**Hand-over note: visitor robot for public service halls**

I visited the agency that equips town halls, libraries and hospital lobbies. It will tender for 1,000 robots a year. It needs a wheeled indoor robot that greets visitors, answers questions on a 27 inch portrait touch screen and walks them to the right counter. Its head turns and nods and its two arms gesture; they carry nothing.

- Screen: from the agency's own monitor contract. 360 x 636 x 38 mm, active area 336 x 598, VESA 100 with M4. Wheelchair users must reach all of the active area, so 380 to 1,220 mm above the floor.
- Size: at most 1.7 m high. It turns on the spot inside a 750 mm circle, arms hanging. At most 65 kg.
- Travel: 0.6 m/s or more on smooth floors, ramps of 1:12, sills of 5 mm. It must not roll off a stair. Parked on a ramp it stays put, even with a flat battery, and staff can still push it away.
- Duty: 9 hours a day, then back to full within 12 hours on our present dock, switched on. The dock gives 5 A to a 24 V pack and touches two level strips, 100 mm long and 20 apart, their middle 81 mm above the floor.
- Visitors: it survives a 100 N push at the top of the screen and a 100 N outward pull on an arm without falling or bending. A caught arm gives way below 20 N at its tip.
- Gestures: head 50 degrees to either side and 10 up and down; arms 50 degrees forward.
- Stop button: it must still stop the robot with any one contact stuck closed.
- Service: screen and battery changed on site with hand tools.

Price decides half of the award. Aim for a factory cost of EUR 4,000.

We have machining, sheet metal, welding, painting and assembly in house. Regular suppliers do castings, forgings, extrusions, stampings, springs, gears, rubber, glass fibre, printed parts, formed and moulded plastics, and electronics.

---

**What visitors and ramps ask for**

I plan for 50 kg, or 490 N, with the battery low between the wheels.

- Push on the screen: 100 N acts 1,111 mm up and slightly downward, which gives 109 N m about the rear casters.
- Pull on an arm: 100 N at 746 mm gives 75 N m sideways. At the shoulder, 400 mm higher, it bends the joint with 40 N m.
- Ramp: 490 N x 0.083 = 41 N, or 1.7 N m at each of two 170 mm wheels.

**Standing up to a push in a 750 mm circle**

1. *Two driven wheels in the middle and four casters.* Turning on the spot puts the driven axle at the circle's centre. A single caster in front would be cheaper. To resist the push, the mass would then have to sit 110 / 490 = 0.224 m ahead of the axle. With wheels 300 mm out and the caster 330 ahead, the tipping line passes only 71 mm from that mass. That holds 35 N m against the 55 that the arm's pull makes about this line. Four casters near the corners win.

2. *Casters as far out as the skirt lets them swivel.* Swung inward, the rear ones touch 226 mm behind the axle, and the mass lies about 10 ahead of it: 490 x 0.236 = 116 N m. Rocking on the springs takes this to about 97.

3. *Sprung drive wheels with short upward travel.* At the foot of a 1:12 ramp, rigid wheels would hang about 9 mm in the air. Each wheel therefore sits on a slide on two 12 mm rods, with 17 mm of droop. Four springs of about 42.5 N and the wheels' own weight put roughly 245 N on the tyres. Upward travel is only 5 mm on purpose: sideways, the casters hold 490 x 0.13 = 64 N m, then the tyre meets its stop and props the robot at 230 mm, for 113 N m, or about 100 once it leans. The price is a rock of about a degree at a ramp's crest.

4. *Hub motors with spring-applied brakes.* They give 4.5 N m each, with a 12 N m peak. Both brakes hold 12 N m against the ramp's 3.5, without power. A pull knob at the rear lifts them by cable, so staff can push the robot with a flat battery.

**Seeing the floor**

5. *Lidar in a slot 188 to 211 mm up.* On the head it would look over trolleys and luggage. Six ultrasonic sensors ring the base. Four drop sensors look down at 38 degrees; the front ones meet the floor about 255 mm ahead of the casters. From 0.7 m/s, with 50 ms delay and 1.3 m/s² braking, the robot stops in 223.

**Carrying screen, arms and head**

6. *Three steel decks and a welded sheet frame.* The chassis is 4 mm, the lidar deck 2 and the upper deck 3, on 16 mm aluminium posts. The torso frame has two 2 mm sides, 300 mm apart. A central 60 x 60 x 2 tube would be strong enough (79 N m at its foot gives about 9 MPa), but shoulders, screen and boards would each need brackets out from it. The sides take them directly. They are S235, since I estimate 185 MPa beside the shoulder under the arm pull; this is still to be tested.

7. *The screen leans back 3.6 degrees with its middle at 832 mm.* Its active area then runs from 534 to 1,130. Shoulders and head above it bring the height to 1,520.

**Joints that people will grab**

8. *One servo type for all four axes.* One 2.1 N m bus servo saves cost and spares.

| Axis | Needs, about | Has |
|---|---|---|
| Shoulder, 1.5:1 gears | 1.7 N m (1 kg at 0.2 m, 60 degrees) | 3 N m |
| Pan, 2:1 belt | under 0.5 N m | 4 N m |
| Tilt, direct | 1 N m (estimated, 2 kg at 50 mm) | 2.1 N m |

9. *The arm hangs on its own bearings.* Mounted on the servo horn, it would put the 40 N m into the servo. Two 6804 bearings with centres 46 mm apart take 870 N each, against a static rating of about 2.3 kN. A friction clutch slips at 6 N m, or 13 N at the tip. An encoder on the shaft knows the angle afterwards.

10. *Hollow shafts instead of slip rings.* Head and arms turn through limited angles, so the wires pass the middle with slack. Pins in slots are the stops. The pan servo stands 66 mm in front to keep the spindle free.

**Skins at 1,000 a year**

11. *Large shells are vacuum formed.* Injection tools for skirt, band, cowl and back would weigh heavily on EUR 4,000 at this volume. Formed 3 mm ABS needs one-sided tools and routing. The torso front curves one way only, so it is flat sheet draped over a form. Pieces with screw bosses or fine edges are moulded.

**Power and stopping**

12. *A 24 V, 25 Ah pack.* 600 Wh / 62 W = 9.7 hours; the 62 W is an estimate. The dock's 5 A refills it in about 10.5 hours with the robot on.

13. *Two relays in series.* Each has its own contact of the stop button, so one welded relay leaves the drives dead.

**How it is made**

- Formed and routed ABS: skirt, band, cowl, back, side bands. Walls need draft and a rim to stand on.
- Cut ABS or acrylic sheet: side panels, rear hatches, light strips.
- Moulded: head shells, arms, bezels, pads (ABS); visor (polycarbonate); light lines and lenses (acrylic). Gates sit on hidden or trimmed edges.
- Laser-cut steel or 5052 aluminium, bent where needed: decks, frame, brackets, trays, screen carrier. Clinch nuts replace most loose ones.
- Turned: posts, shafts, bearing housings. Milled: wheel slides. Hobbed: gears. Ground: guide rods.
- Bought: wheels, casters, servos, bearings, belt, battery, screen, sensors, computers.

**Assembly, cables and service**

1. Casters, posts and wheel slides go on the chassis, then the lidar; the lidar deck closes down and preloads the springs.
2. Boards, band with sensors, driver, converters, battery, skirt, upper deck and cowl follow.
3. The welded frame takes shoulders, neck, board tray and side covers, and is bolted on with four M8.
4. Harnesses rise through two grommets. Motor leads bend up from the axles through guides on the slides.
5. Head and arms are built on the bench. Screen, front and back go on last.

For a screen change, the hatches, back, apron and front come off; head and arms stay. The battery comes out from below once the skirt is off, so the robot must be raised.

**Check against the brief**

- Screen and reach: met for the mount (VESA 100) and the height, 534 to 1,130 mm. Missed at the very edge: where the bezel is deep, a fingertip centres about 5 mm inside the outermost pixels, so buttons must keep clear of them. The agency has to be asked whether that will do.
- Height: met, about 1,530 with the head tilted, against 1,700.
- Turning circle: met as drawn, about 670 mm; about 730 with the longer base, to be checked once its length is fixed.
- Mass: met, 50 kg planned and 56 at my highest estimate, or about 60 with the ballast that the arm pull asks for, against 65; to be weighed.
- Speed: met, 0.70 m/s against 0.6.
- Ramps: met for torque and parking. Sills: to be tested; I expect 6.5 mm from rest.
- Stairs: to be tested, 223 mm stop against 255 mm sight.
- Pushing with a flat battery: met, the locked knob holds both brakes off; up 1:12 it takes 41 N plus rolling drag.
- Running 9 hours and charging in 12: to be tested, since both rest on the 62 W; nine hours allow 67, so brakes, drives and converter losses have to be added up first.
- Dock strips: met, 100 mm bars, centres 20 apart, middle at 81.
- Push on the screen: missed at 50 kg. 109 N m against about 97 would tip the robot, and the front casters lift earlier, near 60. Bending isn't shown: the frame's sides see about 9 MPa at their foot, but the foot's 3 mm web between sides and bolts has to be worked out.
- Arm pull: met against falling low on the hanging arm, 75 N m against about 100, with a lean of about 3 degrees; bending to be tested. Raised to its stop the arm makes it 95, too close on a planned mass, and above 1,000 mm, near the shoulder, 100 N would topple the robot. About 10 kg of ballast low in the base must answer that, with springs and sills worked out again.
- Caught arm: met between the stops, 13 N at the clutch setting and about 17 with the arm's own weight against it. At a stop the arm does not give, so the controller ends every gesture 10 degrees short of either stop; that leaves the tip about 78 mm to yield.
- Gestures: met, head 60 and 15 degrees, arms 60 to the stop and 50 in use.
- Stop with one stuck contact: met for the drives, which go dead in every case. If the stuck contact is the one that also feeds the brakes, the controller has to set them; that is to be tested. If it fails, they must be fed from behind both relays.
- Service: met for the screen. The battery needs a lift or stand besides hand tools, so there it is missed. It must slide out to the rear instead, over the chassis and through a door in the base band that carries the charging block, since the dock fixes its height; how the other parts there make room has to be worked out.
- Cost: not costed; parts and labour must be added up against EUR 4,000 before release. Formed shells, draped front, one servo type and catalogue units serve it.

The weakest spot is a pull forward at the top of the screen: it would topple the robot at about 66 N. A base about 40 mm longer at each end would still turn inside the circle, and is the remedy for the push: 490 x 0.276 = 135 N m, about 119 after rocking, against 109. It lifts the pull only to about 86 N (490 x 0.232 = 114 N m, about 96 after rocking). The front casters must therefore go out about 70 mm, so that the robot just stands 100 N this way too (490 x 0.262 = 128 N m, about 112 after rocking); the skirt round them then turns in about 730 mm. Both pass by under a tenth on a guessed mass and centre, which must be settled from weighed parts before the length is fixed. Push and pull must both be tried at the weighed mass. The drop sensors must move out as far as the casters: left behind, the front ones would have 185 mm of sight for a 223 mm stop. How chassis, lidar deck, shells, charging block and leads follow the casters outward has to be worked out.

**Open points**

The model that follows must not be released before it has:

- the longer base with its casters and drop sensors;
- the battery's way out to the rear;
- the ballast against a pull high on the arm.

design.py (build123d, millimetres) builds the pieces and their assembly, and ends with product, the parts list, where each made piece names the folder of its shop programs. Its other words: bodies: what moves as one, the first standing still; joins: how the copies of a body hold; joints: a tree, each at 0 in the pose drawn; stops: copies that meet at the end of a range; couples: gears, screws, belts and cables; rolls: how it runs on the floor; springs: their two ends; cables: drawn only; order: each copy with the way it comes from, and how far; show: about six seconds of the product at work; along: threaded on before the wire is fixed; yearly: how many are made in a year; spec: the ratings, loads, sizes and flows of such a product; drives: what moves each axis; tools: tool points with their payload. Part 1 of 5:

FILE: design.py
"""Reception and guide robot with a 27 inch portrait screen. The front is -y, the robot's left is +x."""

import math
from bisect import bisect
from functools import cache

from build123d import *


# ---------------------------------------------------------------- axes
WHEEL_D, WHEEL_W, TRACK = 170, 48, 460
AXLE_Z = WHEEL_D / 2
SPINE_Y = 25  # neck and shoulder axes lie in this plane
SHOULDER_Z = 1146
TILT_Z = 1308
PAN_RANGE, TILT_RANGE, SHOULDER_RANGE = (-60, 60), (-15, 15), (-20, 60)
DROOP, BUMP = 17, 5  # travel of the drive wheels; the foot of an 8 degree ramp asks for 15.5, and on its upper stop a tyre props the robot sideways

# ---------------------------------------------------------------- skin
WALL = 3  # formed shells, helmet and arms
THIN = 2.5  # other mouldings
TAPE = 0.15  # bond line
SEAM_GAP = 0.6

# Base. A row is: height, how far it follows the slope, half width, front, back, fullness of front and back.
FLOOR_Z, LEDGE_Z, SLOT_TOP, SLOT_END_Y, PLATEAU_Z = 30, 188, 211, 140, 327
SEAM_Z = 98
SEAM = [(-330, 93), (-260, 93), (-170, 101), (-30, 95), (100, 79), (210, 58), (270, 54), (340, 54)]
SKIRT_ROWS = [(135, 0, 271, -275, 289, 3.5, 4), (112, 0.6, 269, -273, 287, 3.5, 4), (96, 1, 268, -272, 286, 3.5, 4), (70, 0.5, 267, -271, 285, 3.5, 4),
              (44, 0.1, 265, -269, 284, 3.5, 4), (FLOOR_Z, 0, 262, -266, 281, 3.5, 4), (FLOOR_Z, 0, 251, -255, 270, 3.5, 4), (FLOOR_Z, 0, 242, -246, 261, 3.5, 4)]
BAND_ROWS = [(36, 0, 269, -273, 287, 3.5, 4), (100, 0, 267, -271, 285, 3.5, 4), (150, 0, 265, -269, 283, 3.5, 4), (175, 0, 264, -268, 282, 3.5, 4),
             (LEDGE_Z, 0, 263.5, -267.5, 281.5, 3.5, 4), (LEDGE_Z, 0, 247, -251, 265, 3.5, 4), (LEDGE_Z, 0, 240, -244, 258, 3.5, 4)]
COWL_ROWS = [(172, 0, 265, -269, 274, 3.5, 3.7), (212, 0, 263, -267, 272, 3.5, 3.7), (262, 0.02, 256, -264, 250, 3.6, 3.7), (310, 0.28, 236, -232, 170, 4, 3.2),
             (PLATEAU_Z, 0.66, 216, -202, 92, 5, 3), (PLATEAU_Z, 0.68, 198, -184, 68, 5, 3), (PLATEAU_Z, 0.68, 176, -160, 48, 5, 3),
             (PLATEAU_Z, 0.68, 142, -115, 26, 4, 3), (PLATEAU_Z, 0.68, 100, -54, 0, 3, 3)]
RISE_Y, RISE_BLEND = -138, 80  # the cowl's rim starts to climb here
SLOT_END_D = 25
DROP_WINDOW_Z = 207  # the rear drop sensors look out through holes of the same size
COWL_OPENING = [(0, 51), (126, 51, 60), (168, 30, 60), (187, 0, 80), (192, -34, 100), (192, -126, 8)]
SONAR_Z, SONAR_W, SONAR_H, SONAR_HIGH, CAN_D, CAN_PITCH, SONAR_SCREW_PITCH = 143, 38, 70, 6, 13, 19, 48
SONAR_SPOTS = (0, 6, 18, 24, 30, 42)  # 48ths of the way round
DOCK_Z, DOCK_Y, DOCK_W, DOCK_H = 81, 292, 210, 44  # charging block
CONTACT_W, CONTACT_H, CONTACT_T, CONTACT_PITCH, CONTACT_SCREW_X, SOCKET_X, DOCK_PEG_X = 100, 10, 4, 20, 38, 76, 94
LUG_T, LUG_REACH, LUG_HIGH, CONTACT_WASHER_T, SPRING_WASHER_T = 0.8, 6.5, 9, 0.8, 0.6  # the leads' ring terminals lie right on the bars
RELEASE_SPOT, RELEASE_D, RELEASE_PITCH, RELEASE_STROKE = 46, 21, 38, 12  # pull knob that lifts both brakes

# Torso. The front runs from the cowl over the shoulders in arcs: (flat before it, inside radius, angle).
TORSO_HALF, TORSO_FOOT_Z = 190, 328
FRONT_FOOT_Y, FRONT_FOOT_LEAN = -176, -4.5
FRONT_BENDS = [(60, 4000, 9), (8, 420, 12), (8, 155, 49), (8, 350, 21.5)]
FRONT_LAST_FLAT = 38.5
BACK_LEAN, BACK_FOOT_Y, BACK_DEPTH, BACK_START = 9, -48, 80, 16  # the back's rim plane
BACK_SEAM = 172  # the apron below this reaches into the cowl; the back above it draws straight off
BACK_RIM = [(90, -150), (190, -150), (190, -40), (190, 150), (190, 400), (190, 620), (190, 760), (190, 860), (190, 915), (190, 937), (165, 937), (90, 937)]
BACK_CROWN = [(50, -70), (92, -70), (92, -20), (90, 150), (84, 400), (92, 620), (130, 750), (166, 830), (168, 878), (166, 910), (150, 912), (84, 912)]
# The side band's outline on the side panel and round its flat crown, (y, z).
SIDE_BAND_HIGH, SIDE_BAND_WALL = 16, 2.8
SIDE_BAND_RIM = [(-181, 403), (-183, 430), (-187, 520), (-191, 700), (-190, 880), (-183, 1025), (-167, 1112), (-145, 1163), (-107, 1200), (-55, 1228),
                 (10, 1246), (85, 1255), (142, 1247), (176, 1232), (174, 1182), (156, 1110), (110, 1048), (40, 1028), (-14, 1022), (-54, 988),
                 (-84, 910), (-104, 790), (-115, 640), (-119, 510), (-120, 436), (-126, 408), (-154, 403)]
SIDE_BAND_CROWN = [(-168, 420), (-169, 440), (-171, 520), (-168, 700), (-160, 875), (-148, 1010), (-130, 1096), (-110, 1145), (-82, 1186), (-42, 1216),
                   (12, 1235), (84, 1241), (135, 1232), (159, 1219), (159, 1180), (143, 1116), (102, 1061), (38, 1041), (-20, 1034), (-66, 994),
                   (-97, 913), (-116, 791), (-127, 641), (-131, 510), (-132, 442), (-136, 422), (-153, 418)]
STRIP = [(-51, 1108), (-58, 1101), (-88, 1069), (-118, 1012), (-137, 935), (-151, 807), (-160, 651), (-163, 520), (-163, 470), (-163, 453), (-145, 453),
         (-145, 470), (-144, 520), (-140, 648), (-129, 799), (-114, 920), (-94, 993), (-64, 1045), (-31, 1071), (-22, 1078), (-29, 1085), (-45, 1102)]
LED_TAPE_LINE = [(-154, 468), (-150, 650), (-140, 803), (-126, 927), (-106, 1002), (-76, 1057), (-52, 1080)]
HUB_D, HUB_STEP_D, HUB_HIGH = 166, 148, 7
SCREEN_LEAN, SCREEN_Y, SCREEN_Z = 3.6, -164, 832  # middle of the glass; it is flat and its ends lie just behind the bowed front
WINDOW_W, WINDOW_Z = 350, (530, 1149)
NECK_NOTCH_W, NECK_NOTCH_Z, CAMERA_HOLE_W, CAMERA_HOLE_Z = 144, 1224, 100, (1196, 1209)
OVAL_Z, OVAL_W, OVAL_H, LENS_PITCH = 496, 124, 36, 26
MIC_Z, MIC_W, MIC_H, MIC_TAPER = 1176, 106, 11, 35  # its ends draw in downward
BAR_Y, BAR_Z, BAR_LEAN, BAR_W, BAR_H = -116, 1210, 22, 150, 40
BAR_LENSES = [(-35, 5), (-23, 5), (31, 8)]  # place and diameter: two infrared sensors and the face camera
# The pad's rows: height over the shoulders, how far it follows their curve, half width, front, back.
PAD_ROWS = [(-16, 0, 106, -108, 140), (-8, 0.7, 104, -106, 138), (0, 1, 102, -104, 136), (11, 1, 99, -99, 133), (18, 1, 91, -90, 125), (19, 1, 76, -72, 110),
            (19, 1, 56, -46, 88), (19, 1, 34, -14, 60), (19, 1, 10, 15, 35)]
COLLAR, COLLAR_END_Y = [(0, -78), (24, -63), (50, -33), (72, 6), (72, 50), (32, 80)], 10  # a V that ends beside the neck
NECK_D, NECK_FOOT_Z, NECK_FLOOR_Z, NECK_TOP_Z = 128, 1240, 1264, 1319

# Arm, about the shoulder: X along the blade's width, Y up, Z outward from the parting.
ARM_PARTING_X, ARM_INNER_X = 234, 215
ARM_OUTLINE = [(0, 76), (52, 64), (84, 14), (82, -50), (72, -150), (60, -260), (48, -355), (30, -420), (0, -447)]
ARM_OUTER_ROWS = [(-8, -0.3), (6, 0.3), (24, 3), (36.5, 8), (40.5, 20), (42, 42), (42, 70)]  # height, inset
ARM_INNER_ROWS = [(-8, -0.3), (3, 0.2), (13, 2), (19, 5), (19, 12), (19, 20)]
ARM_INSET = [(0, 54), (44, 44), (72, 2), (72, -56), (60, -150), (42, -222), (22, -268), (0, -284)]
LINE_W, INLAY_DEEP, INLAY_PROUD = 7, 1.2, 0.7  # light lines, and the recess that they lie in

# Head, about the tilt axis. A row is: height, half width, front, back, fullness of front and back.
HELMET_ROWS = [(70, 170, -188, 284, 2.4, 3.2), (107, 167, -178, 247, 2.4, 3.2), (142, 154, -163, 205, 2.4, 3), (177, 127, -133, 157, 2.3, 2.7),
               (202, 85, -78, 104, 2.3, 2.3), (212, 44, -22, 56, 2, 2), (212, 10, 5, 29, 2, 2)]
BRIM = [(-230, 141), (-166, 141), (-146, 134), (-118, 111), (-74, 95), (-25, 87), (8, 85), (20, 85), (27, 95), (40, 106), (72, 111), (125, 103), (190, 105), (330, 107)]
CROWN = [(0, -104), (50, -98), (93, -78), (119, -50), (134, -30), (128, 24), (116, 98), (63, 143), (0, 153)]
FACE_ROWS = [(160, 144, -134, 234, 3.2, 3.3), (110, 140, -131, 229, 3.2, 3.3), (77, 136, -129, 223, 3.2, 3.3), (37, 123, -127, 187, 3.2, 3.1),
             (5, 97, -126, 125, 2.8, 2.7), (-11, 66, -97, 78, 2.3, 2.4), (-11, 30, -45, 35, 2, 2)]
FACE_RIM = [(-170, 146), (-128, 146), (-85, 122), (0, 115), (260, 113)]
VISOR_Y, VISOR_Z, NAPE_Y, NAPE_Z = -95, 44, 61, 33
NAPE_LINE, NAPE_LINE_W = [(92, 107), (240, 97)], 4  # light line under the helmet's tail, (y, z)
NECK_HOLE_D, FACE_LAP = 141, 8
MOUTH_Z, MOUTH_W, MOUTH_H = 58, 20, 4
EYE_X, EYE_Y, EYE_Z, EYE_YAW, EYE_D, IRIS_D, PUPIL_D, EYE_DEEP = 50, -127, 88, 9, 46, 35, 9, 16
EAR_X, EAR_Y, EAR_Z, EAR_DROOP, EAR_YAW, EAR_D, EAR_TOP = 139, -11, 76, 19, 6, 98, 24
SHOULDER_FALL_Z = 1247  # the back falls away under the pad's tail
MASK_T = 2  # eye masks and ear caps
DRAFT, GATE_LAND = 0.8, 0.4
ROOT_R = 1.2  # inside corners of mouldings
NOTCH_LEAN = 3.5  # the mould's halves shut on each other along the sides of the visor's window and the ears' notches
SPRUE_Y, SPRUE_RELIEF = 17, 0.6  # the helmet's top is a sunk flat, which keeps its gate clear of the crown cover
EDGE_LAND = 1.2  # on the nape shell's lower edge
CLEAR = {2.5: 2.9, 3: 3.4, 4: 4.5, 5: 5.5, 6: 6.6, 8: 9, 10: 11}  # ISO 273 clearance holes
CLINCH_HOLE = {3: 4.2, 4: 5.4, 5: 6.4}  # for clinch nuts and standoffs
SHORT, LONG, MEDIUM, TALL, BOARD_SPACER = 20, 35, 100, 120, 8  # bought hex spacers M4, and the boards' standoffs

# ---------------------------------------------------------------- inside the base
CHASSIS_Z, CHASSIS_T, CHASSIS_W, CHASSIS_L, CHASSIS_Y = FLOOR_Z + WALL + LONG, 4, 476, 508, 12
BED_Z = CHASSIS_Z + CHASSIS_T
DECK_T, UPPER_T = 2, 3
DECK_Z, UPPER_Z = LEDGE_Z - WALL - DECK_T, PLATEAU_Z - WALL - UPPER_T
DECK_PLAN, LEDGE_SCREW_PLAN, LEDGE_PLAN = (246, -250, 264, 3.5, 4), (237, -241, 255, 3.5, 4), (228, -232, 246, 3.5, 4)
LEDGE_SCREW_SPOTS, COWL_SPOTS = (9, 15, 21, 27, 33, 39), (3, 45)  # the last two also hold the cowl's brackets
COWL_SCREW_HIGH, COWL_LEAN, COWL_BRACKET_W, COWL_FOOT_SCREW, BRACKET_T = 12, 8, 14, -14, 2
COWL_BRACKET_AT = -WALL - 0.4  # the flat bracket bears on the curved wall with its edges
POST_D = 16
TALL_POSTS = [(-168, -112), (168, -112), (-118, 103), (118, 103)]
RIM_POSTS = [(-110, -215), (110, -215), (-92, 228), (92, 228)]
CASTERS = [(-145, -214), (145, -214), (-140, 238), (140, 238)]
CASTER_D, CASTER_W, CASTER_TRAIL, CASTER_SWEEP_D = 50, 18, 12, 76
SKIRT_SCREWS = [(-212, -118), (212, -118), (-212, 118), (212, 118), (0, -226), (0, 228)]
# The drop sensors look down at 38 degrees and meet the floor 255 ahead of the casters and at least 40 outside the tyres.
# From 0.7 m/s the robot stops in 223 (50 ms, then 1.3 m/s2); it reverses at 0.3 m/s.
DROP_SENSORS = [(162, -204, -60), (166, 219, 64)]  # foot of the left brackets, and their heading from +x
DROP_TILT, DROP_STEM, DROP_HEAD, DROP_STEM_W, DROP_PITCH, DROP_FOOT_SCREWS = 38, 29, 14, 12, 24, [(-9, 0), (-21, 0)]
SLIDE_X, SLIDE_W, SLIDE_L, SLIDE_H, SLIDE_R, SLIDE_Z = 171, 32, 112, 30, 8, BED_Z + DROOP
SADDLE_L, SADDLE_H = 48, 10  # under the slide, round the axle
ROD_PITCH, ROD_D, ROD_COLLAR_D, ROD_THREAD = 80, 12, 20, 12
BUSH_D, BUSH_L, BUSH_FLOOR, BUSH_SEAT = 21, 57, 2, 21.05  # ball bushing LM12LUU, and its seat with room for retaining compound
AXLE_D, AXLE_FLATS, AXLE_END_X, CAP_T, CAP_SCREW_PITCH = 16, 14, SLIDE_X - SLIDE_W / 2 - 2, 8, 30
# Motor and brake lead bend up from the axle's end into a guide on the slide; at full droop they dip into a notch in the chassis.
LEAD_X, LEAD_NOTCH_X, LEAD_NOTCH_W, GUIDE_T, GUIDE_HOLE_D = AXLE_END_X - 23, AXLE_END_X - 26, 20, 2, 14
# The four springs press with 170 N, so the tyres carry 245 N and grip with 172: enough for a sill of 6.5 from rest, and of 8 at a crawl.
# Parked up or down a slope of 10 degrees, or across one of 8, the robot keeps all casters down.
SPRING_WIRE, SPRING_D, SPRING_COILS, SPRING_FREE = 2.2, 27, 7, 83
SPRING_Z = SLIDE_Z + SLIDE_H
SPRING_FITTED = DECK_Z - SPRING_Z
BATTERY_Y, BATTERY_W, BATTERY_L, BATTERY_H = 30, 180, 120, 75
TRAY_T, TRAY_SPAN, TRAY_LIP, TRAY_SCREW_PITCH, STRAP_W, STRAP_SCREW_X, PAD_T = 2, 228, 26, 90, 50, 106, 6
TRAY_WIDE = BATTERY_L + 4 * TRAY_T  # the battery lies clear of the bends
BATTERY_WINDOW = (BATTERY_W + 3, TRAY_WIDE + 3)  # it is changed from below
PAD_SIZE, STRAP_HIGH = (BATTERY_W - 20, STRAP_W - 6), BATTERY_H - CHASSIS_T + PAD_T * 2 / 3  # the pad is squeezed by a third
DRIVER_Y, DRIVER_PITCH = -96, (138, 50)  # driver and converters stand through windows in the chassis, and are changed from below
LIDAR_Y, LIDAR_Z, LIDAR_D, LIDAR_PITCH = -188, 168, 72, 40
RISER_W, RISER_L, RISER_SPAN, RISER_PITCH = 100, 66, 148, (132, 44)
POWER_AT, POWER_SIZE, POWER_PITCH = (36, 160), (140, 96), (130, 86)
CONVERTERS, FUSE_BLOCK_AT, CONVERTER_PITCH = [(-70, 157), (70, 157)], (128, 160), 70
COMPUTER_AT, COMPUTER_PITCH = (0, 20), (124, 70)
CONTROLLER_AT, CONTROLLER_SIZE, CONTROLLER_PITCH = (-92, 164), (100, 70), (90, 60)
HARNESS_HOLES, HARNESS_HOLE_D = [(-62, -62), (62, -62)], 36
DECK_HOLES = [(-62, 90), (62, 90), (0, 222)]
TONGUE_SCREWS = [(-90, -152), (0, -152), (90, -152)]
BASE_HATCH_Y, BASE_HATCH_W, BASE_HATCH_L, BASE_HATCH_R, BASE_HATCH_LAP = 158, 300, 140, 40, 8  # over the fuses, the battery's plug and the base controller
BASE_HATCH_UPPER, BASE_HATCH_LOWER = [(-60, 102), (60, 102)], [(-80, 216), (80, 216)]
BOARD_T, BOARD_R, EYE_SCREW_HOLE = 1.6, 3, 2.4

# ---------------------------------------------------------------- inside the torso
FRAME_X, FRAME_T, FOOT_T = 150, 2, 3  # half the width between the frame's sides
FOOT_Y, FOOT_L, FOOT_BOLT_PITCH = -65, 110, (236, 72)
FRAME_TOP_Z, FRAME_TOP_Y, FRAME_TOP_L = 1217, 26, 172
FRAME_OUTLINE = [(-120, 328), (-4, 328), (136, 1213, 8), (88, 1213), (88, 1245, 4), (58, 1245, 4), (58, 1213), (-60, 1213), (-60, 1192, 6), (-100, 1160, 10),
                 (-142, 520, 6), (-152, 500, 6), (-152, 410, 10), (-120, 370, 10)]
FRAME_WINDOWS = [(-60, 410, 64), (-100, 550, 44), (-46, 640, 116), (-44, 742, 64), (-22, 856, 136), (-48, 1024, 60), (30, 1020, 64)]
TIES, TIE_FRONT, TIE_SHOULDER, TIE_LEG, TIE_TAB_W, TIE_TAB_H = (150, 410, 670), 6, 42, 22, 140, 60
BACK_SCREW_X, HATCH_SCREW_X, HATCH_W, HATCH_OPENING_W = 58, 32, 148, 124
STOP_V, STOP_HOLE_D = 760, 22.3  # 22 mm panel mount
SWITCH_X, SWITCH_HOLE, SWITCH_CORNER_D = 60, (18.9, 12.6), 3  # main switch, beside the stop button
SHOULDER_HATCH_V, SHOULDER_HATCH, SHOULDER_OPENING, SHOULDER_HATCH_PITCH = 842, (280, 110), (236, 90), (258, 72)  # over clutches, gears and neck belt
MONITOR_W, MONITOR_H, MONITOR_T, VESA = 360, 636, 38, 100  # 27 inch, active area 336 x 598, VESA 100
CARRIER_H, CARRIER_T, CARRIER_LEG, CARRIER_RIB, CARRIER_SCREW_PITCH, CARRIER_SCREW_AT = 200, 3, 30, 24, 150, 18
INNER_X = FRAME_X - 0.5  # carrier and tray slide between the welded and coated sides; their screws draw the legs out
BOARD_TRAY_V, BOARD_TRAY_W, BOARD_TRAY_L, BOARD_TRAY_LEG, BOARD_TRAY_SCREW_PITCH, BOARD_TRAY_SCREW_AT = 425, -32, 450, 26, 400, 16
TRAY_PLATE_T, DRIVER_WAY_D = 2, 12  # the screen's screws are reached through tray and tie
HOST_V, HOST_PITCH = -125, (80, 160)  # it passes the lower hatch
FAN_V, FAN_PITCH, TRAY_CABLE_V = 0, 50, -54
BODY_BOARD_AT, AMPLIFIER_AT, AMPLIFIER_PITCH = (-34, 76), (62, 76), 54
SPEAKERS, SERVO_HUB_AT, SPEAKER_PITCH = [(-32, 176), (32, 176)], (100, 160), 72
PANEL_BLOCKS, BLOCK_Z = [(-90, 490), (-60, 965)], (450, 1251)  # on the side panels, on the front
BLOCK, BLOCK_PILOT_D, SHELL_BRACKET_L, SHELL_BRACKET_WEB, SHELL_SLOT, BUSH_HOLE = 20, 3.3, 16, 30, (5, 9), 6
BLOCK_X = TORSO_HALF - WALL - BLOCK / 2
STRIP_CABLE_HOLE = (-40, 1090)
PAD_SCREWS, PAD_SEAT_Z = [(-52, 83), (52, 83)], FRAME_TOP_Z + LONG  # they hold the pad's tail
OVAL_SCREW_X, MIC_SCREW_X, CAMERA_SCREW_X, CAMERA_V, BAR_RIB_V = 46, 44, 42, 1, -2.2

# ---------------------------------------------------------------- joints
FLANGE_D, FLANGE_T, SPIGOT_D, SPIGOT_HOLE, FLANGE_PCD = 94, 6, 64, 64.5, 80  # both kinds of bearing housing
SEAT_TIGHT = 0.02  # N7 for the outer rings
BEARING_W, PIN_D, STOP_SLOT_W, STOP_SLOT_DEEP = 7, 6, 6.4, 4.5
SERVO_W, SERVO_L, SERVO_T, SERVO_NOSE, HORN_D, HORN_HIGH, HORN_PCD = 33.5, 58.5, 44, 13.75, 24, 3, 16
SERVO_HOLES, SERVO_SIDE_HOLES = [(-13, 10), (13, 10), (-13, -41), (13, -41)], (-2, -26)
SERVO_PLATE_T, SERVO_SPACERS = 2, [(-32, -4), (32, -4)]
# Shoulder: lengths run outward from the frame's outer face. Bearings 6804, lock nut KM4.
SHOULDER_BORE, SHOULDER_BEARING_D, SHOULDER_RING_D, SHOULDER_TUBE_D, SHOULDER_LENGTH = 20, 32, 23.5, 56, 51
SHOULDER_FLANGE_D, SHOULDER_FACE, SHOULDER_PILOT_D, SHOULDER_WAY_D = 54, ARM_INNER_X - FRAME_X - FRAME_T, 16, 10
SHOULDER_END, SHOULDER_THREAD_END, SHOULDER_FLAT, SHOULDER_PIN_R, ARM_PCD = -34, -21, 8, 22, 32
CLUTCH_D, CLUTCH_T, CLUTCH_RING, FRICTION_T, DISC_SPRING_H = 40, 3, 3, 1, 1.5
GEAR_MODULE, GEAR_TEETH, PINION_TEETH, GEAR_W, GEAR_BACKLASH, PINION_HUB = 1.5, 36, 24, 8, 0.12, 4
GEAR_CENTRES = GEAR_MODULE * (GEAR_TEETH + PINION_TEETH) / 2
GEAR_AT = -FRAME_T - CLUTCH_RING - CLUTCH_T - FRICTION_T - GEAR_W
ENCODER_D, ENCODER_T, ENCODER_GAP, ENCODER_SPACERS = 36, 5, 0.8, [(52, -10), (52, 10)]  # on the shaft, beyond the clutch
# Pinions and drive pulley each run on a 608 bearing right under their teeth, on a stud from the frame: it takes the 236 N of a slipping clutch, and the horn only torque.
STEADY_D, STEADY_BORE, STEADY_SEAT, HORN_RECESS_D, PINION_HUB_D, PINION_FLOOR = 22, 8, 22.03, 20.8, 26, 2  # the seat has room for retaining compound
STUD_D, STUD_SHOULDER_D, STUD_THREAD, FLANGE_FLAT = 14, 11.5, 10, 39
HUB_SCREW_PCD, HUB_OPENING_D = 114, 130
ARM_SCREWS, ARM_BOSS_Z, ARM_PORT_D = [(-44, -10), (44, -10), (0, -180), (0, -340)], 25, 60
SPINE_W, SPINE_LEG, SPINE_T, SPINE_ENDS = 54, 30, 3, (-210, 27)
# Neck: heights run up from the frame's top. Bearings 6806, lock nut KM6, belt HTD 270-3M-9.
NECK_BORE, NECK_BEARING_D, NECK_RING_D, NECK_TUBE_D, NECK_LENGTH = 30, 42, 33.5, 62, 38
NECK_FACE, NECK_PILOT_D, NECK_WAY_D, NECK_END, NECK_THREAD_END, NECK_PIN_R = NECK_FLOOR_Z - FRAME_TOP_Z, 22, 14, -37, -27, 26
BELT_PITCH, PULLEY_TEETH, DRIVE_TEETH, BELT_CENTRES, BELT_AT, BELT_W, BELT_TAKE_UP = 3, 60, 30, 66, -26, 9, 3
BELT_GROOVE_D, BELT_GROOVE_DEEP, PULLEY_TIP_R, PULLEY_FLANGE = 1.9, 1.2, 0.3, 2.5  # HTD 3M; a flange stands so far over the teeth
DRIVE_HUB_D, DRIVE_BORE, DRIVE_FLANGE_T = 25, 8, 1.5
BRACKET_SCREWS, TILT_BRACKET_T, TILT_BRACKET_Z = [(-12, -23), (12, -23), (-12, 23), (12, 23)], 3, NECK_FLOOR_Z + THIN
YOKE_SCREWS, YOKE_T, YOKE_Z = [(-22, -7), (22, -7), (-22, 7), (22, 7)], 2, TILT_BRACKET_Z + TILT_BRACKET_T
# Tilt: shoulder screws ISO 7379 6 x 10 run in flanged bronze bushes; a dowel on each side is the stop.
TILT_HUB_T, TILT_PIN_R, TILT_PIN_L, PIVOT_D, PIVOT_L, PIVOT_BUSH_D, PIVOT_FLANGE, PIVOT_PLAY = 10, 28, 22, 6, 10, 10, 2, 0.2
FORK_T, FORK_W, FORK_TOP, FORK_SCREW_PITCH = 2, 26, 52, (30, 14)
HEAD_POSTS, HEAD_BOSS_Z, HEAD_PLATE_T = [(-62, -55), (62, -55), (-62, 95), (62, 95)], FORK_TOP - LONG, 2
HEAD_CABLE_HOLE, SPY_HOLE_Y = (36, -34), -148
EYE_PEGS, EYE_EAR_T = [(0, -27), (0, 27)], 2
LED_TAPE_T, LIGHT_SLOTS, LIGHT_BRIDGE = 1.5, 12, 7
LAMP_SEAT, LEAD_HOLE_D = 5.1, 12  # for a 5 mm LED; for a small grommet

# Plugs on the boards, from the board's middle
POWER_PLUGS = {"battery": (-50, -40), "drives": (44, -40), "servos": (60, -8), "switch": (-58, 6), "logic": (-58, 18), "dock": (-42, 41), "charger": (-26, 41),
               "enable": (-4, 41), "stop": (18, 41), "release": (32, 41), "right brake": (62, 12), "left brake": (62, 26)}
CONTROLLER_PLUGS = {"supply": (-30, -29), "host": (-12, -29), "bus": (6, -29), "enable": (27, -29), "port 1": (-30, 29), "port 2": (-15, 29), "port 3": (0, 29),
                    "port 4": (15, 29), "port 5": (30, 29), "light 1": (44, 10), "light 2": (44, -6), "sonar": (44, -18)}


# ---------------------------------------------------------------- curves and skins
def smooth(rows, times=2, closed=False):
    """Rows of numbers along the cubic B-spline that the given rows span."""
    for _ in range(times):
        finer = []
        for k, row in enumerate(rows):
            before, after = rows[k - 1], rows[(k + 1) % len(rows)]
            at_end = not closed and k in (0, len(rows) - 1)
            finer.append(tuple(row) if at_end else tuple((a + 6 * b + c) / 8 for a, b, c in zip(before, row, after)))
            if closed or k < len(rows) - 1:
                finer.append(tuple((b + c) / 2 for b, c in zip(row, after)))
        rows = finer
    return rows


def read_off(points, u):
    """The second number of a run of points where the first is u."""
    k = min(max(bisect([p[0] for p in points], u), 1), len(points) - 1)
    (u0, v0), (u1, v1) = points[k - 1], points[k]
    return v0 + (v1 - v0) * (u - u0) / (u1 - u0)


def both_sides(half):
    """A closed outline from its +x half."""
    return list(half) + [(-x, y) for x, y in reversed(half) if x]


def shifted(points, by, closed=True):
    """Points moved square to their curve; a positive amount goes to the left of its direction."""
    moved, count = [], len(points)
    for k, (u, v) in enumerate(points):
        a, b = (points[k - 1], points[(k + 1) % count]) if closed else (points[max(k - 1, 0)], points[min(k + 1, count - 1)])
        run = math.dist(a, b)
        moved.append((u - by * (b[1] - a[1]) / run, v + by * (b[0] - a[0]) / run))
    return moved


def oval(half, front, back, n_front, n_back, count=48):
    """A plan between an ellipse (n = 2) and a square, anticlockwise from the back."""
    points = []
    for k in range(count):
        s, c = math.sin(math.tau * k / count), math.cos(math.tau * k / count)
        n = n_back if c > 0 else n_front
        r = (abs(s) ** n + abs(c) ** n) ** (-1 / n)
        points.append((-half * r * s, (front + back) / 2 + (back - front) / 2 * r * c))
    return points


def flattened(ring):
    middle = sum(ring, Vector()) / len(ring)
    normal = sum(((a - middle).cross(b - middle) for a, b in zip(ring, ring[1:] + ring[:1])), Vector()).normalized()
    return [p - normal * (p - middle).dot(normal) for p in ring]


def sunk(rings, depth):
    """Rings of points, moved into the body square to its surface."""
    rings = [[Vector(p) for p in ring] for ring in rings]
    count, last = len(rings[0]), len(rings) - 1
    normals = [[(ring[(k + 1) % count] - ring[k - 1]).cross(rings[min(i + 1, last)][k] - rings[max(i - 1, 0)][k]).normalized() for k in range(count)]
               for i, ring in enumerate(rings)]
    middle = sum(rings[0], Vector()) / count
    outward = math.copysign(1, sum(n.dot(p - middle) for n, p in zip(normals[0], rings[0])))
    return [[p - n * depth * outward for p, n in zip(ring, row)] for ring, row in zip(rings, normals)]


@cache
def skin(rings_of, depth=0.0):
    """The solid inside a shell's outer surface, or inside the surface that lies depth under it."""
    rings = sunk(rings_of(), depth)
    rings[0], rings[-1] = flattened(rings[0]), flattened(rings[-1])
    half, wires = len(rings[0]) // 2, []
    for i, ring in enumerate(rings):
        ways = [(ring[k + 1] - ring[k - 1]) / 2 for k in (0, half)]
        sides = ((ring[:half + 1], ways), (ring[half:] + ring[:1], ways[::-1]))
        wires.append(Wire([Edge.make_spline(points, ends if i else None, parameters=list(range(half + 1)), scale=False) for points, ends in sides]))
    return Solid.make_loft(wires)


def loop(points):
    """A face inside a smooth closed curve."""
    return Face(Wire([Edge.make_spline([Vector(p) for p in points], periodic=True)]))


def under(curve, *corners):
    """A face bounded by a smooth curve and straight lines through further corners."""
    return Face(Wire([Edge.make_spline([Vector(p) for p in curve]), *Wire.make_polygon([curve[-1], *corners, curve[0]], close=False).edges()]))


def outline(corners):
    """A face inside corners (u, v) or (u, v, radius)."""
    ends, arcs = [], []
    for k, corner in enumerate(corners):
        here, radius = Vector(corner[:2]), corner[2] if len(corner) > 2 else 0
        a, b = ((Vector(corners[j % len(corners)][:2]) - here).normalized() for j in (k - 1, k + 1))
        half = math.radians(a.get_angle(b)) / 2
        ends.append((here + a * radius / math.tan(half), here + b * radius / math.tan(half)))
        if radius:
            arcs.append(Edge.make_three_point_arc(ends[-1][0], here + (a + b).normalized() * radius * (1 / math.sin(half) - 1), ends[-1][1]))
    lines = [Edge.make_line(p[1], q[0]) for p, q in zip(ends, ends[1:] + ends[:1]) if (p[1] - q[0]).length > 1e-6]
    return Face(Wire(lines + arcs))


def panel(w, h, r=0, u=0, v=0):
    return outline([(u + a * w / 2, v + b * h / 2, r) for a, b in ((-1, -1), (1, -1), (1, 1), (-1, 1))])


def stadium(w, h, u=0, v=0):
    return panel(w, h, min(w, h) / 2, u, v)


def disc(d, u=0, v=0):
    return Face(Wire.make_circle(d / 2, Plane((u, v, 0))))


def prism(face, start, end, plane=Plane.XY):
    """A face on a plane, drawn out from start to end along the plane's normal."""
    return Solid.extrude(plane.offset(start).location * face, plane.z_dir * (end - start))


def tapered(near, start, far, end, plane=Plane.XY):
    """A drafted body between two outlines."""
    return Solid.make_loft([(plane.offset(at).location * face).outer_wire() for face, at in ((near, start), (far, end))], ruled=True)


def cone(d0, start, d1, end, u=0, v=0, plane=Plane.XY):
    low, high = sorted(((start, d0), (end, d1)))
    base = Plane(plane.from_local_coords((u, v, low[0])), plane.x_dir, plane.z_dir)
    return Solid.make_cylinder(d0 / 2, high[0] - low[0], base) if d0 == d1 else Solid.make_cone(low[1] / 2, high[1] / 2, high[0] - low[0], base)


def rod(d, start, end, u=0, v=0, plane=Plane.XY):
    return cone(d, start, d, end, u, v, plane)


def corners(w, h, u=0, v=0):
    return [(u + a * w / 2, v + b * h / 2) for b in (-1, 1) for a in (-1, 1)]


def mirrored(points):
    return [(side * x, y) for x, y in points for side in (-1, 1)]


def polar(radius, angle):
    return radius * math.cos(math.radians(angle)), radius * math.sin(math.radians(angle))


def bolt_circle(d, count, first=45):
    return [polar(d / 2, first + 360 * k / count) for k in range(count)]


def bent(path, t, r=None):
    """The section of a sheet whose middle runs along a path; r is the inside radius."""
    points, sides = [Vector(p) for p in path], []
    ways = [(b - a).normalized() for a, b in zip(points, points[1:])]
    for side in (1, -1):
        left = [Vector(-w.Y, w.X) * side * t / 2 for w in ways]
        turns = [(*tuple(p + (left[k] + left[k + 1]) / (1 + ways[k].dot(ways[k + 1])))[:2], (r or t) + t * (ways[k].cross(ways[k + 1]).Z * side < 0))
                 for k, p in enumerate(points[1:-1])]
        sides.append([tuple(points[0] + left[0])[:2], *turns, tuple(points[-1] + left[-1])[:2]])
    return outline(sides[0] + sides[1][::-1])


def channel(width, leg, t):
    """A U section: its web lies on v = 0, its legs stand up to v = leg; width is over the legs."""
    half = (width - t) / 2
    return bent([(-half, leg), (-half, t / 2), (half, t / 2), (half, leg)], t)


def hat(width, high, span, t):
    """A hat section: width and height inside, span over its feet, which lie on v = 0."""
    half = (width + t) / 2
    return bent([(-span / 2, t / 2), (-half, t / 2), (-half, high + t / 2), (half, high + t / 2), (half, t / 2), (span / 2, t / 2)], t)


def holes(d, spots, start, end, plane=Plane.XY):
    return [rod(d, start, end, u, v, plane) for u, v in spots]


def boss(d, tip, root, u=0, v=0, plane=Plane.XY):
    """A moulded post: d across at its tip, with draft toward its root."""
    return cone(d, tip, d + 2 * abs(root - tip) * math.tan(math.radians(DRAFT)), root, u, v, plane)


def gate_land(part, way):
    """The last few tenths of a moulding in one direction: cut off, they leave the flat on which its gate is trimmed."""
    box = part.bounding_box()
    end = max(box.min.dot(Vector(way)), box.max.dot(Vector(way)))
    return prism(panel(3000, 3000), round(end - GATE_LAND, 1), end + 1, Plane((0, 0, 0), z_dir=way))


def coved(room):
    """The room inside a moulded cup, rounded where the walls meet its top."""
    room = room.solid()
    return room.fillet(ROOT_R, room.faces().sort_by(Axis.Z)[-1].edges())


def spur(teeth):
    """An involute spur gear's outline, 20 degrees, with a tooth on +X."""
    pitch, angle = GEAR_MODULE * teeth / 2, math.radians(20)
    base, tip, root, blend = pitch * math.cos(angle), pitch + GEAR_MODULE, pitch - 1.25 * GEAR_MODULE, 0.25 * GEAR_MODULE
    involute = lambda a: math.tan(a) - a
    half = lambda r: math.degrees((math.pi * GEAR_MODULE / 2 - GEAR_BACKLASH) / (2 * pitch) + involute(angle) - involute(math.acos(min(base / r, 1))))
    flank_radii = [root + blend + (tip - root - blend) * k / 5 for k in range(6)]
    foot, step, edges = half(root) + math.degrees(0.6 * blend / root), 360 / teeth, []
    for at in (k * step for k in range(teeth)):
        for side in (-1, 1):
            edges.append(Edge.make_spline([Vector(polar(r, at + side * half(r))) for r in flank_radii]))
            edges.append(Edge.make_line(polar(root, at + side * foot), polar(root + blend, at + side * half(root + blend))))
        edges.append(Edge.make_three_point_arc(*(polar(tip, at + f * half(tip)) for f in (-1, 0, 1))))
        edges.append(Edge.make_three_point_arc(*(polar(root, at + a) for a in (foot, step / 2, step - foot))))
    return Face(Wire(edges))


def arc_slot(radius, middle, sweep, width):
    """A slot with round ends, whose centres lie sweep degrees apart."""
    with BuildSketch() as sketch:
        SlotArc(Edge.make_circle(radius, Plane.XY, middle - sweep / 2, middle + sweep / 2), width)
    return sketch.face()


def turned(profile):
    """A half section of corners (diameter, z) or (diameter, z, radius), ready to be revolved about Z."""
    return Plane.XZ.location * outline([(d / 2, *rest) for d, *rest in profile])


def seam_z(y):
    return read_off(SEAM_LINE, y)


def below_seam(shift=0.0):
    return prism(under([(y, z + shift) for y, z in smooth(SEAM)], (SEAM[-1][0], 0), (SEAM[0][0], 0)), -300, 300, Plane.YZ)


def skirt_rings():
    return [[(x, y, z + follow * (seam_z(y) - SEAM_Z)) for x, y in oval(*plan)] for z, follow, *plan in smooth(SKIRT_ROWS)]


def band_rings():
    return [[(x, y, z) for x, y in oval(*plan)] for z, _, *plan in smooth(BAND_ROWS)]


def cowl_rings():
    def rise(y):
        run = max(y - RISE_Y, 0)
        return run * run / (2 * RISE_BLEND) if run < RISE_BLEND else run - RISE_BLEND / 2
    return [[(x, y, z + TAPE + follow * rise(y)) for x, y in oval(*plan)] for z, follow, *plan in smooth(COWL_ROWS)]


def cushion(rim, crown, high, times):
    """Rings that rise from the rim with 2.5 degrees of draft and round over into a flat crown."""
    rim, crown, rings = smooth(rim, times, True), smooth(crown, times, True), []
    for z, part in smooth([(-10, 0), (-4, 0), (0.3 * high, 0), (0.75 * high, 0.15), (high, 0.6), (high, 0.85), (high, 1)]):
        parts = [part + (1 - part) * z * math.tan(math.radians(2.5)) / math.dist(p, q) for p, q in zip(rim, crown)]
        rings.append([(p[0] + (q[0] - p[0]) * f, p[1] + (q[1] - p[1]) * f, z) for p, q, f in zip(rim, crown, parts)])
    return rings


def back_rings():
    return cushion(both_sides(BACK_RIM), both_sides(BACK_CROWN), BACK_DEPTH, 2)


def side_band_rings():
    return cushion(SIDE_BAND_RIM, SIDE_BAND_CROWN, SIDE_BAND_HIGH, 2)


def front_stations(steps=1, depth=0.0):
    """(developed length, y, z, lean) along the front, at each end of its flats and at steps round its arcs."""
    run, y, z, lean, out = 0, FRONT_FOOT_Y, TORSO_FOOT_Z, math.radians(FRONT_FOOT_LEAN), []
    here = lambda: (run, y + depth * math.cos(lean), z - depth * math.sin(lean), math.degrees(lean))
    out.append(here())
    for flat, radius, angle in FRONT_BENDS + [(FRONT_LAST_FLAT, 0, 0)]:
        run, y, z = run + flat, y + flat * math.sin(lean), z + flat * math.cos(lean)
        out.append(here())
        for _ in range(steps if angle else 0):
            turn = math.radians(angle) / steps
            chord = 2 * (radius + WALL) * math.sin(turn / 2)
            run, y, z = run + turn * (radius + WALL / 2), y + chord * math.sin(lean + turn / 2), z + chord * math.cos(lean + turn / 2)
            lean += turn
            out.append(here())
    return out


def front_edges(depth):
    points, edges = [Vector(y, z) for _, y, z, _ in front_stations(2, depth)], []
    for k in range(0, len(points) - 2, 3):
        edges += [Edge.make_line(*points[k:k + 2]), Edge.make_three_point_arc(*points[k + 1:k + 4])]
    return edges + [Edge.make_line(*points[-2:])]


def front_section(depth, *corners):
    """The side view inside the front's surface, or that deep under it, closed through further corners."""
    edges = front_edges(depth)
    return Face(Wire(edges + Wire.make_polygon([edges[-1] @ 1, *corners, edges[0] @ 0], close=False).edges()))


def behind_front(depth=0.0):
    """All that lies behind the front and under the shoulders."""
    return prism(front_section(depth, (150, SHOULDER_FALL_Z), (150, 300)), -TORSO_HALF - 20, TORSO_HALF + 20, Plane.YZ)


def leaning(y, z, lean):
    """A plane that faces forward and leans back: X to the robot's left, Y up, Z forward."""
    return Plane((0, y, z), (1, 0, 0), (0, -math.cos(math.radians(lean)), math.sin(math.radians(lean))))


def front_run(z):
    return read_off([(s[2], s[0]) for s in FRONT_LINE], z)


def front_at(z):
    """The plane that touches the front at a height."""
    y, lean = (read_off([(s[2], s[k]) for s in FRONT_LINE], z) for k in (1, 3))
    return leaning(y, z, lean)


def front_window(width, low, high):
    """A window between two heights of the front, its edges square to the sheet."""
    ends = [[tuple(front_at(z).from_local_coords((0, 0, w)))[1:] for w in (80, -40)] for z in (low, high)]
    return prism(outline(ends[0] + ends[1][::-1]), -width / 2, width / 2, Plane.YZ)


def shoulder_z(y):
    return read_off([s[1:3] for s in FRONT_LINE if s[2] > 1000], y)


def pad_rings():
    chord = [(y, shoulder_z(y)) for y in (PAD_ROWS[0][3], 130)]
    return [[(x, y, high + follow * shoulder_z(y) + (1 - follow) * read_off(chord, y)) for x, y in oval(*plan, 7, 7, 56)] for high, follow, *plan in smooth(PAD_ROWS)]


def blade(rows):
    """Rings of an arm half: the blade's outline, drawn in toward a spot under the shoulder."""
    rim, half, spot = smooth(both_sides(ARM_OUTLINE), 2, True), ARM_OUTLINE[2][0], -40
    return [[(x * (1 - inset / half), spot + (y - spot) * (1 - inset / half), z) for x, y in rim] for z, inset in smooth(rows)]


def arm_outer_rings():
    return blade(ARM_OUTER_ROWS)


def arm_inner_rings():
    return blade(ARM_INNER_ROWS)


def helmet_rings():
    return [[(x, y, z) for x, y in oval(*plan, 40)] for z, *plan in smooth(HELMET_ROWS)]


def face_rings():
    return [[(x, y, z) for x, y in oval(*plan, 40)] for z, *plan in smooth(FACE_ROWS)]


def inlay_line(half, inset=0.0):
    """The outline of a light line, or a curve that far inside it."""
    points = smooth(both_sides(half), 2, True)
    turn = sum(a[0] * b[1] - b[0] * a[1] for a, b in zip(points, points[1:] + points[:1]))
    return loop(shifted(points, math.copysign(1, turn) * inset))


SEAM_LINE, FRONT_LINE = smooth(SEAM, 4), front_stations(80)
SCREEN = leaning(SCREEN_Y, SCREEN_Z, SCREEN_LEAN)
BAR = leaning(BAR_Y, BAR_Z, BAR_LEAN)
BACK = Plane((0, BACK_FOOT_Y, TORSO_FOOT_Z), (-1, 0, 0), (0, math.cos(math.radians(BACK_LEAN)), -math.sin(math.radians(BACK_LEAN))))
TRAY = Plane(BACK.from_local_coords((0, BOARD_TRAY_V, BOARD_TRAY_W)), BACK.x_dir, BACK.z_dir)
DOCK = Plane((0, DOCK_Y, DOCK_Z), (-1, 0, 0), (0, 1, 0))
HEAD = Pos(0, SPINE_Y, TILT_Z)
SIDES = (-1, 1)  # the robot's right and left


def flank(side, x, y=0, z=0):
    """A plane that faces outward on one side, with Y up."""
    return Plane((side * x, y, z), (0, side, 0), (side, 0, 0))


def sonar_plane(spot):
    """The plane that touches the base band at the height of the ultrasonic bezels."""
    rows = smooth(BAND_ROWS, 4)[:56]
    low, ring, high = ([Vector(x, y, z) for x, y in oval(*(read_off([(r[0], r[k]) for r in rows], z) for k in range(2, 7)))] for z in (SONAR_Z - 20, SONAR_Z, SONAR_Z + 20))
    along = (ring[spot + 1] - ring[spot - 1]).normalized()
    return Plane(ring[spot], along, along.cross(high[spot] - low[spot]))


def cowl_seat(spot):
    """On the ledge, under one of the cowl's rear screws; X points out through the wall."""
    low, ring, high = ([Vector(p) for p in ring] for ring in cowl_rings()[2:5])
    along, up = ring[spot + 1] - ring[spot - 1], high[spot] - low[spot]
    point = ring[spot] + up * (LEDGE_Z + COWL_SCREW_HIGH - ring[spot].Z) / up.Z
    return Plane((point.X, point.Y, LEDGE_Z), (along.Y, -along.X, 0), (0, 0, 1)).location


def facing(x, z, angle):
    """A plane across a bracket, whose normal rises by an angle from +X."""
    out, up = polar(1, angle)
    return Plane((x, 0, z), (0, 1, 0), (out, 0, up))


def shell_seat(side, plane, v, w, way):
    """The back of a shell block: X points to the frame, Z to the screw's head."""
    return Plane(plane.from_local_coords((side * BLOCK_X, v, w)), (-side, 0, 0), way).location


COWL_SEATS, COWL_FACE = [cowl_seat(spot) for spot in COWL_SPOTS], facing(0, COWL_SCREW_HIGH, COWL_LEAN)
DROP_SEATS = [Pos(side * x, y, DECK_Z + DECK_T) * Rot(0, 0, 90 + side * (heading - 90)) for x, y, heading in DROP_SENSORS for side in SIDES]
DROP_FACE = facing(0, DROP_STEM, -DROP_TILT).offset(BRACKET_T / 2)
PANEL_SEATS = [shell_seat(side, Plane.XY, y, z, (0, 1, 0)) for side in SIDES for y, z in PANEL_BLOCKS]
FRONT_SEATS = [seat for side in SIDES for low, high in [map(front_at, BLOCK_Z)]
               for seat in (shell_seat(side, low, 0, -WALL - TAPE - BLOCK, -low.z_dir), shell_seat(side, high, BLOCK / 2, -WALL - TAPE - BLOCK / 2, high.y_dir))]


def eye_plane(side):
    """X points away from the nose, Z forward."""
    return Plane((side * EYE_X, EYE_Y, EYE_Z), (side, 0, 0), (0, -1, 0))


def ear_plane(side):
    yaw, droop = math.radians(EAR_YAW), math.radians(EAR_DROOP)
    return Plane((side * EAR_X, EAR_Y, EAR_Z), (math.sin(yaw), side * math.cos(yaw), 0),
                 (side * math.cos(yaw) * math.cos(droop), -math.sin(yaw) * math.cos(droop), -math.sin(droop)))


# ---------------------------------------------------------------- base shells
def in_plan(spots, places):
    """Where spots on some places lie, seen from above."""
    return [tuple((place * Pos(*spot)).position)[:2] for place in places for spot in spots]


def ledge_screws():
    return [oval(*LEDGE_SCREW_PLAN)[k] for k in LEDGE_SCREW_SPOTS] + in_plan([(COWL_FOOT_SCREW, 0)], COWL_SEATS)


def dock_holes():
    """(u, v, diameter) of the ways through the band behind the charging block."""
    return [way for s in SIDES for way in ((s * SOCKET_X, 0, 18), (s * DOCK_PEG_X, 0, 4.5), (LUG_REACH / 2, s * CONTACT_PITCH / 2, 14))] + [(*spot, 10) for spot in contact_screws()]


def sonar_holes():
    return [(0, s * CAN_PITCH / 2, CAN_D + 1) for s in SIDES] + [(0, s * SONAR_SCREW_PITCH / 2, 6.5) for s in SIDES]


def release_screws():
    return [(0, s * RELEASE_PITCH / 2) for s in SIDES]

def band_holes():
    """Each plane on the band's wall, with its holes (u, v, diameter)."""
    release = [(0, 0, RELEASE_D + 1)] + [(*spot, BUSH_HOLE) for spot in release_screws()]
    return [(sonar_plane(spot), sonar_holes()) for spot in SONAR_SPOTS] + [(sonar_plane(RELEASE_SPOT), release), (DOCK.offset(-5), dock_holes())]


def skirt_openings():
    return [disc(CASTER_SWEEP_D, *at) for at in CASTERS] + [panel(WHEEL_W + 10, 160, 8, s * TRACK / 2) for s in SIDES]


def make_skirt():
    with BuildPart() as part:
        add(skin(skirt_rings))
        add(below_seam(-SEAM_GAP / 2), mode=Mode.INTERSECT)
        add(skin(skirt_rings, WALL), mode=Mode.SUBTRACT)
        add([prism(face, 0, 60) for face in skirt_openings()] + holes(CLEAR[4], SKIRT_SCREWS, 0, 40), mode=Mode.SUBTRACT)
    return part.part


def make_base_band():
    with BuildPart() as part:
        add(skin(band_rings))
        add(below_seam(SEAM_GAP / 2), mode=Mode.SUBTRACT)
        add(skin(band_rings, WALL), mode=Mode.SUBTRACT)
        add([prism(loop(oval(*LEDGE_PLAN)), LEDGE_Z - 20, LEDGE_Z + 5)] + holes(CLEAR[3], ledge_screws(), LEDGE_Z - 8, LEDGE_Z + 5), mode=Mode.SUBTRACT)
        add([rod(d, -11, 4, u, v, plane) for plane, spots in band_holes() for u, v, d in spots], mode=Mode.SUBTRACT)
    return part.part


def cowl_opening():
    return outline(COWL_OPENING[1:] + [(-x, *rest) for x, *rest in COWL_OPENING[:0:-1]])


def base_hatch_outline(grown=0):
    return panel(BASE_HATCH_W + 2 * grown, BASE_HATCH_L + 2 * grown, BASE_HATCH_R + grown, 0, BASE_HATCH_Y)


def cowl_screw_faces():
    return [Plane(seat * COWL_FACE.location) for seat in COWL_SEATS]


def drop_windows():
    return [Plane(seat * facing(0, DROP_WINDOW_Z - DECK_Z - DECK_T, 0).location) for seat in DROP_SEATS[2:]]


def make_cowl():
    slot = stadium(600, SLOT_END_D, SLOT_END_Y - 300, SLOT_TOP - SLOT_END_D / 2)
    with BuildPart() as part:
        add(skin(cowl_rings))
        add(prism(panel(700, 700), LEDGE_Z, 600), mode=Mode.INTERSECT)
        add(skin(cowl_rings, WALL), mode=Mode.SUBTRACT)
        add(prism(slot, -300, 300, Plane.YZ), mode=Mode.SUBTRACT)  # for the lidar
        add([prism(cowl_opening(), PLATEAU_Z - 20, 600)] + holes(CLEAR[4], TONGUE_SCREWS, PLATEAU_Z - 10, PLATEAU_Z + 10), mode=Mode.SUBTRACT)
        add(prism(base_hatch_outline(), SLOT_TOP + 10, 600), mode=Mode.SUBTRACT)
        add([rod(SLOT_END_D, 0, 50, plane=way) for way in drop_windows()] + [rod(CLEAR[5], -8, 4, plane=face) for face in cowl_screw_faces()], mode=Mode.SUBTRACT)
    return part.part


def make_cowl_bracket():
    t = BRACKET_T
    top = COWL_FACE.from_local_coords((0, 7, COWL_BRACKET_AT - t / 2))
    corner = top - COWL_FACE.y_dir * (top.Z - t / 2) / COWL_FACE.y_dir.Z
    with BuildPart() as part:
        add(prism(bent([(COWL_FOOT_SCREW - 6, t / 2), (corner.X, corner.Z), (top.X, top.Z)], t), -COWL_BRACKET_W / 2, COWL_BRACKET_W / 2, Plane.XZ))
        add([rod(CLEAR[3], 0, t, COWL_FOOT_SCREW), rod(CLINCH_HOLE[4], -8, 0, plane=COWL_FACE)], mode=Mode.SUBTRACT)
    return part.part


BASE_HATCH_SEATS = [(x, y, UPPER_Z + UPPER_T + MEDIUM) for x, y in BASE_HATCH_UPPER] + [(x, y, DECK_Z + DECK_T + TALL) for x, y in BASE_HATCH_LOWER]


def base_hatch_wells(d, floor):
    return [boss(d, z + floor, z + 50, x, y) for x, y, z in BASE_HATCH_SEATS]


def make_base_hatch():
    with BuildPart() as part:
        add(skin(cowl_rings, -TAPE - THIN))
        add(prism(base_hatch_outline(BASE_HATCH_LAP), SLOT_TOP + 10, 600), mode=Mode.INTERSECT)
        add(skin(cowl_rings, -TAPE) - base_hatch_wells(12, 0), mode=Mode.SUBTRACT)
        add(base_hatch_wells(8.2, THIN) + [rod(CLEAR[4], z, z + THIN, x, y) for x, y, z in BASE_HATCH_SEATS], mode=Mode.SUBTRACT)
        add(gate_land(part.part, (0, -1, 0)), mode=Mode.SUBTRACT)
    return part.part


def make_sonar_bezel():
    with BuildPart() as part:
        add(tapered(stadium(SONAR_W, SONAR_H), 0, stadium(SONAR_W - 3, SONAR_H - 3), SONAR_HIGH))
        fillet(part.faces().sort_by(Axis.Z)[-1].edges(), 3)
        add(tapered(stadium(SONAR_W - 4.5, SONAR_H - 4.5), 0, stadium(SONAR_W - 7, SONAR_H - 7), SONAR_HIGH - 2), mode=Mode.SUBTRACT)
        add([boss(5.5, -WALL - 0.5, SONAR_HIGH - 2, 0, s * SONAR_SCREW_PITCH / 2) for s in SIDES])
        add(holes(1.7, [(0, s * SONAR_SCREW_PITCH / 2) for s in SIDES], -5, SONAR_HIGH - 2), mode=Mode.SUBTRACT)
        add(holes(CAN_D + 0.4, [(0, s * CAN_PITCH / 2) for s in SIDES], 0, SONAR_HIGH), mode=Mode.SUBTRACT)
        add(gate_land(part.part, (0, -1, 0)), mode=Mode.SUBTRACT)
    return part.part


def contact_screws():
    return corners(2 * CONTACT_SCREW_X, CONTACT_PITCH)


def contact_middles():
    return [(0, s * CONTACT_PITCH / 2) for s in SIDES]


def make_charging_block():
    with BuildPart() as part:
        add(tapered(panel(DOCK_W, DOCK_H, 10), 0, panel(DOCK_W + 1, DOCK_H + 1, 10.5), -12))
        fillet(part.faces().sort_by(Axis.Z)[-1].edges(), ROOT_R + 2)
        add(coved(tapered(panel(DOCK_W - 4, DOCK_H - 4, 8), -2, panel(DOCK_W - 3, DOCK_H - 3, 8.5), -13)), mode=Mode.SUBTRACT)
        add(DOCK.location.inverse() * skin(band_rings, -TAPE), mode=Mode.SUBTRACT)
        add([boss(4, -12, -2, s * DOCK_PEG_X) for s in SIDES])  # they place it on the band
        add(holes(8.2, mirrored([(SOCKET_X, 0)]), -3, 1) + holes(CLEAR[3], contact_screws(), -3, 1), mode=Mode.SUBTRACT)
        add([prism(stadium(LUG_REACH + 8, 8, LUG_REACH / 2, v), -3, 1) for _, v in contact_middles()], mode=Mode.SUBTRACT)  # no plastic lies in the terminals' clamp
        add(gate_land(part.part, (1, 0, 0)), mode=Mode.SUBTRACT)
    return part.part


def make_contact_bar():
    with BuildPart() as part:
        extrude(stadium(CONTACT_W, CONTACT_H), CONTACT_T)
        add(holes(3, [(k * CONTACT_SCREW_X, 0) for k in (-1, 0, 1)], 0, CONTACT_T), mode=Mode.SUBTRACT)
    return part.part


# ---------------------------------------------------------------- chassis
def guide_rods():
    return [(side * SLIDE_X, end * ROD_PITCH / 2) for side in SIDES for end in SIDES]


def drop_screws():
    return [(s * DROP_PITCH / 2, DROP_HEAD) for s in SIDES]


def converter_screws(spots=CONVERTERS):
    return [(x, y + s * CONVERTER_PITCH / 2) for x, y in spots for s in SIDES]


def deck_unit_screws():
    return corners(*COMPUTER_PITCH, *COMPUTER_AT) + converter_screws([FUSE_BLOCK_AT])


def strap_screws():
    return corners(2 * STRAP_SCREW_X, STRAP_W - 20, 0, BATTERY_Y)


def battery_screws():
    return corners(2 * STRAP_SCREW_X, TRAY_SCREW_PITCH, 0, BATTERY_Y)


def foot_bolts():
    return corners(*FOOT_BOLT_PITCH, 0, FOOT_Y)


def drilled(*patterns):
    """Cuts (diameter, spots) patterns out of the sketch in hand."""
    for d, spots in patterns:
        with Locations(*spots):
            Circle(d / 2, mode=Mode.SUBTRACT)


def slung_screws():
    return corners(*DRIVER_PITCH, 0, DRIVER_Y) + converter_screws()


def make_chassis_plate():
    with BuildPart() as part:
        with BuildSketch():
            with Locations((0, CHASSIS_Y)):
                RectangleRounded(CHASSIS_W, CHASSIS_L, 110)
            with Locations((0, DOCK_Y)):
                RectangleRounded(130, 100, 10, mode=Mode.SUBTRACT)
            for edge, length in ((TRACK / 2 - BRAKE_END - 2, WHEEL_D + 14), (AXLE_END_X - 4, SADDLE_L + 4), (LEAD_NOTCH_X, LEAD_NOTCH_W)):
                with Locations(*mirrored([(edge + 50, 0)])):
                    RectangleRounded(100, length, 5, mode=Mode.SUBTRACT)
            with Locations((0, BATTERY_Y)):
                RectangleRounded(*BATTERY_WINDOW, 3, mode=Mode.SUBTRACT)
            for size, spots in ((DRIVER_SIZE, [(0, DRIVER_Y)]), (CONVERTER_SIZE, CONVERTERS)):
                with Locations(*spots):
                    RectangleRounded(size[0] + 2, size[1] + 2, 3, mode=Mode.SUBTRACT)
            drilled((CLEAR[10], CASTERS), (CLEAR[6], TALL_POSTS + RIM_POSTS), (CLEAR[5], guide_rods()),
                    (4, SKIRT_SCREWS + strap_screws() + battery_screws() + slung_screws() + corners(*RISER_PITCH, 0, LIDAR_Y)), (60, [(0, CONVERTERS[0][1])]),
                    (10, corners(LIDAR_PITCH, LIDAR_PITCH, 0, LIDAR_Y)))  # the last let a driver reach the lidar's screws
        extrude(amount=CHASSIS_T)
    return part.part
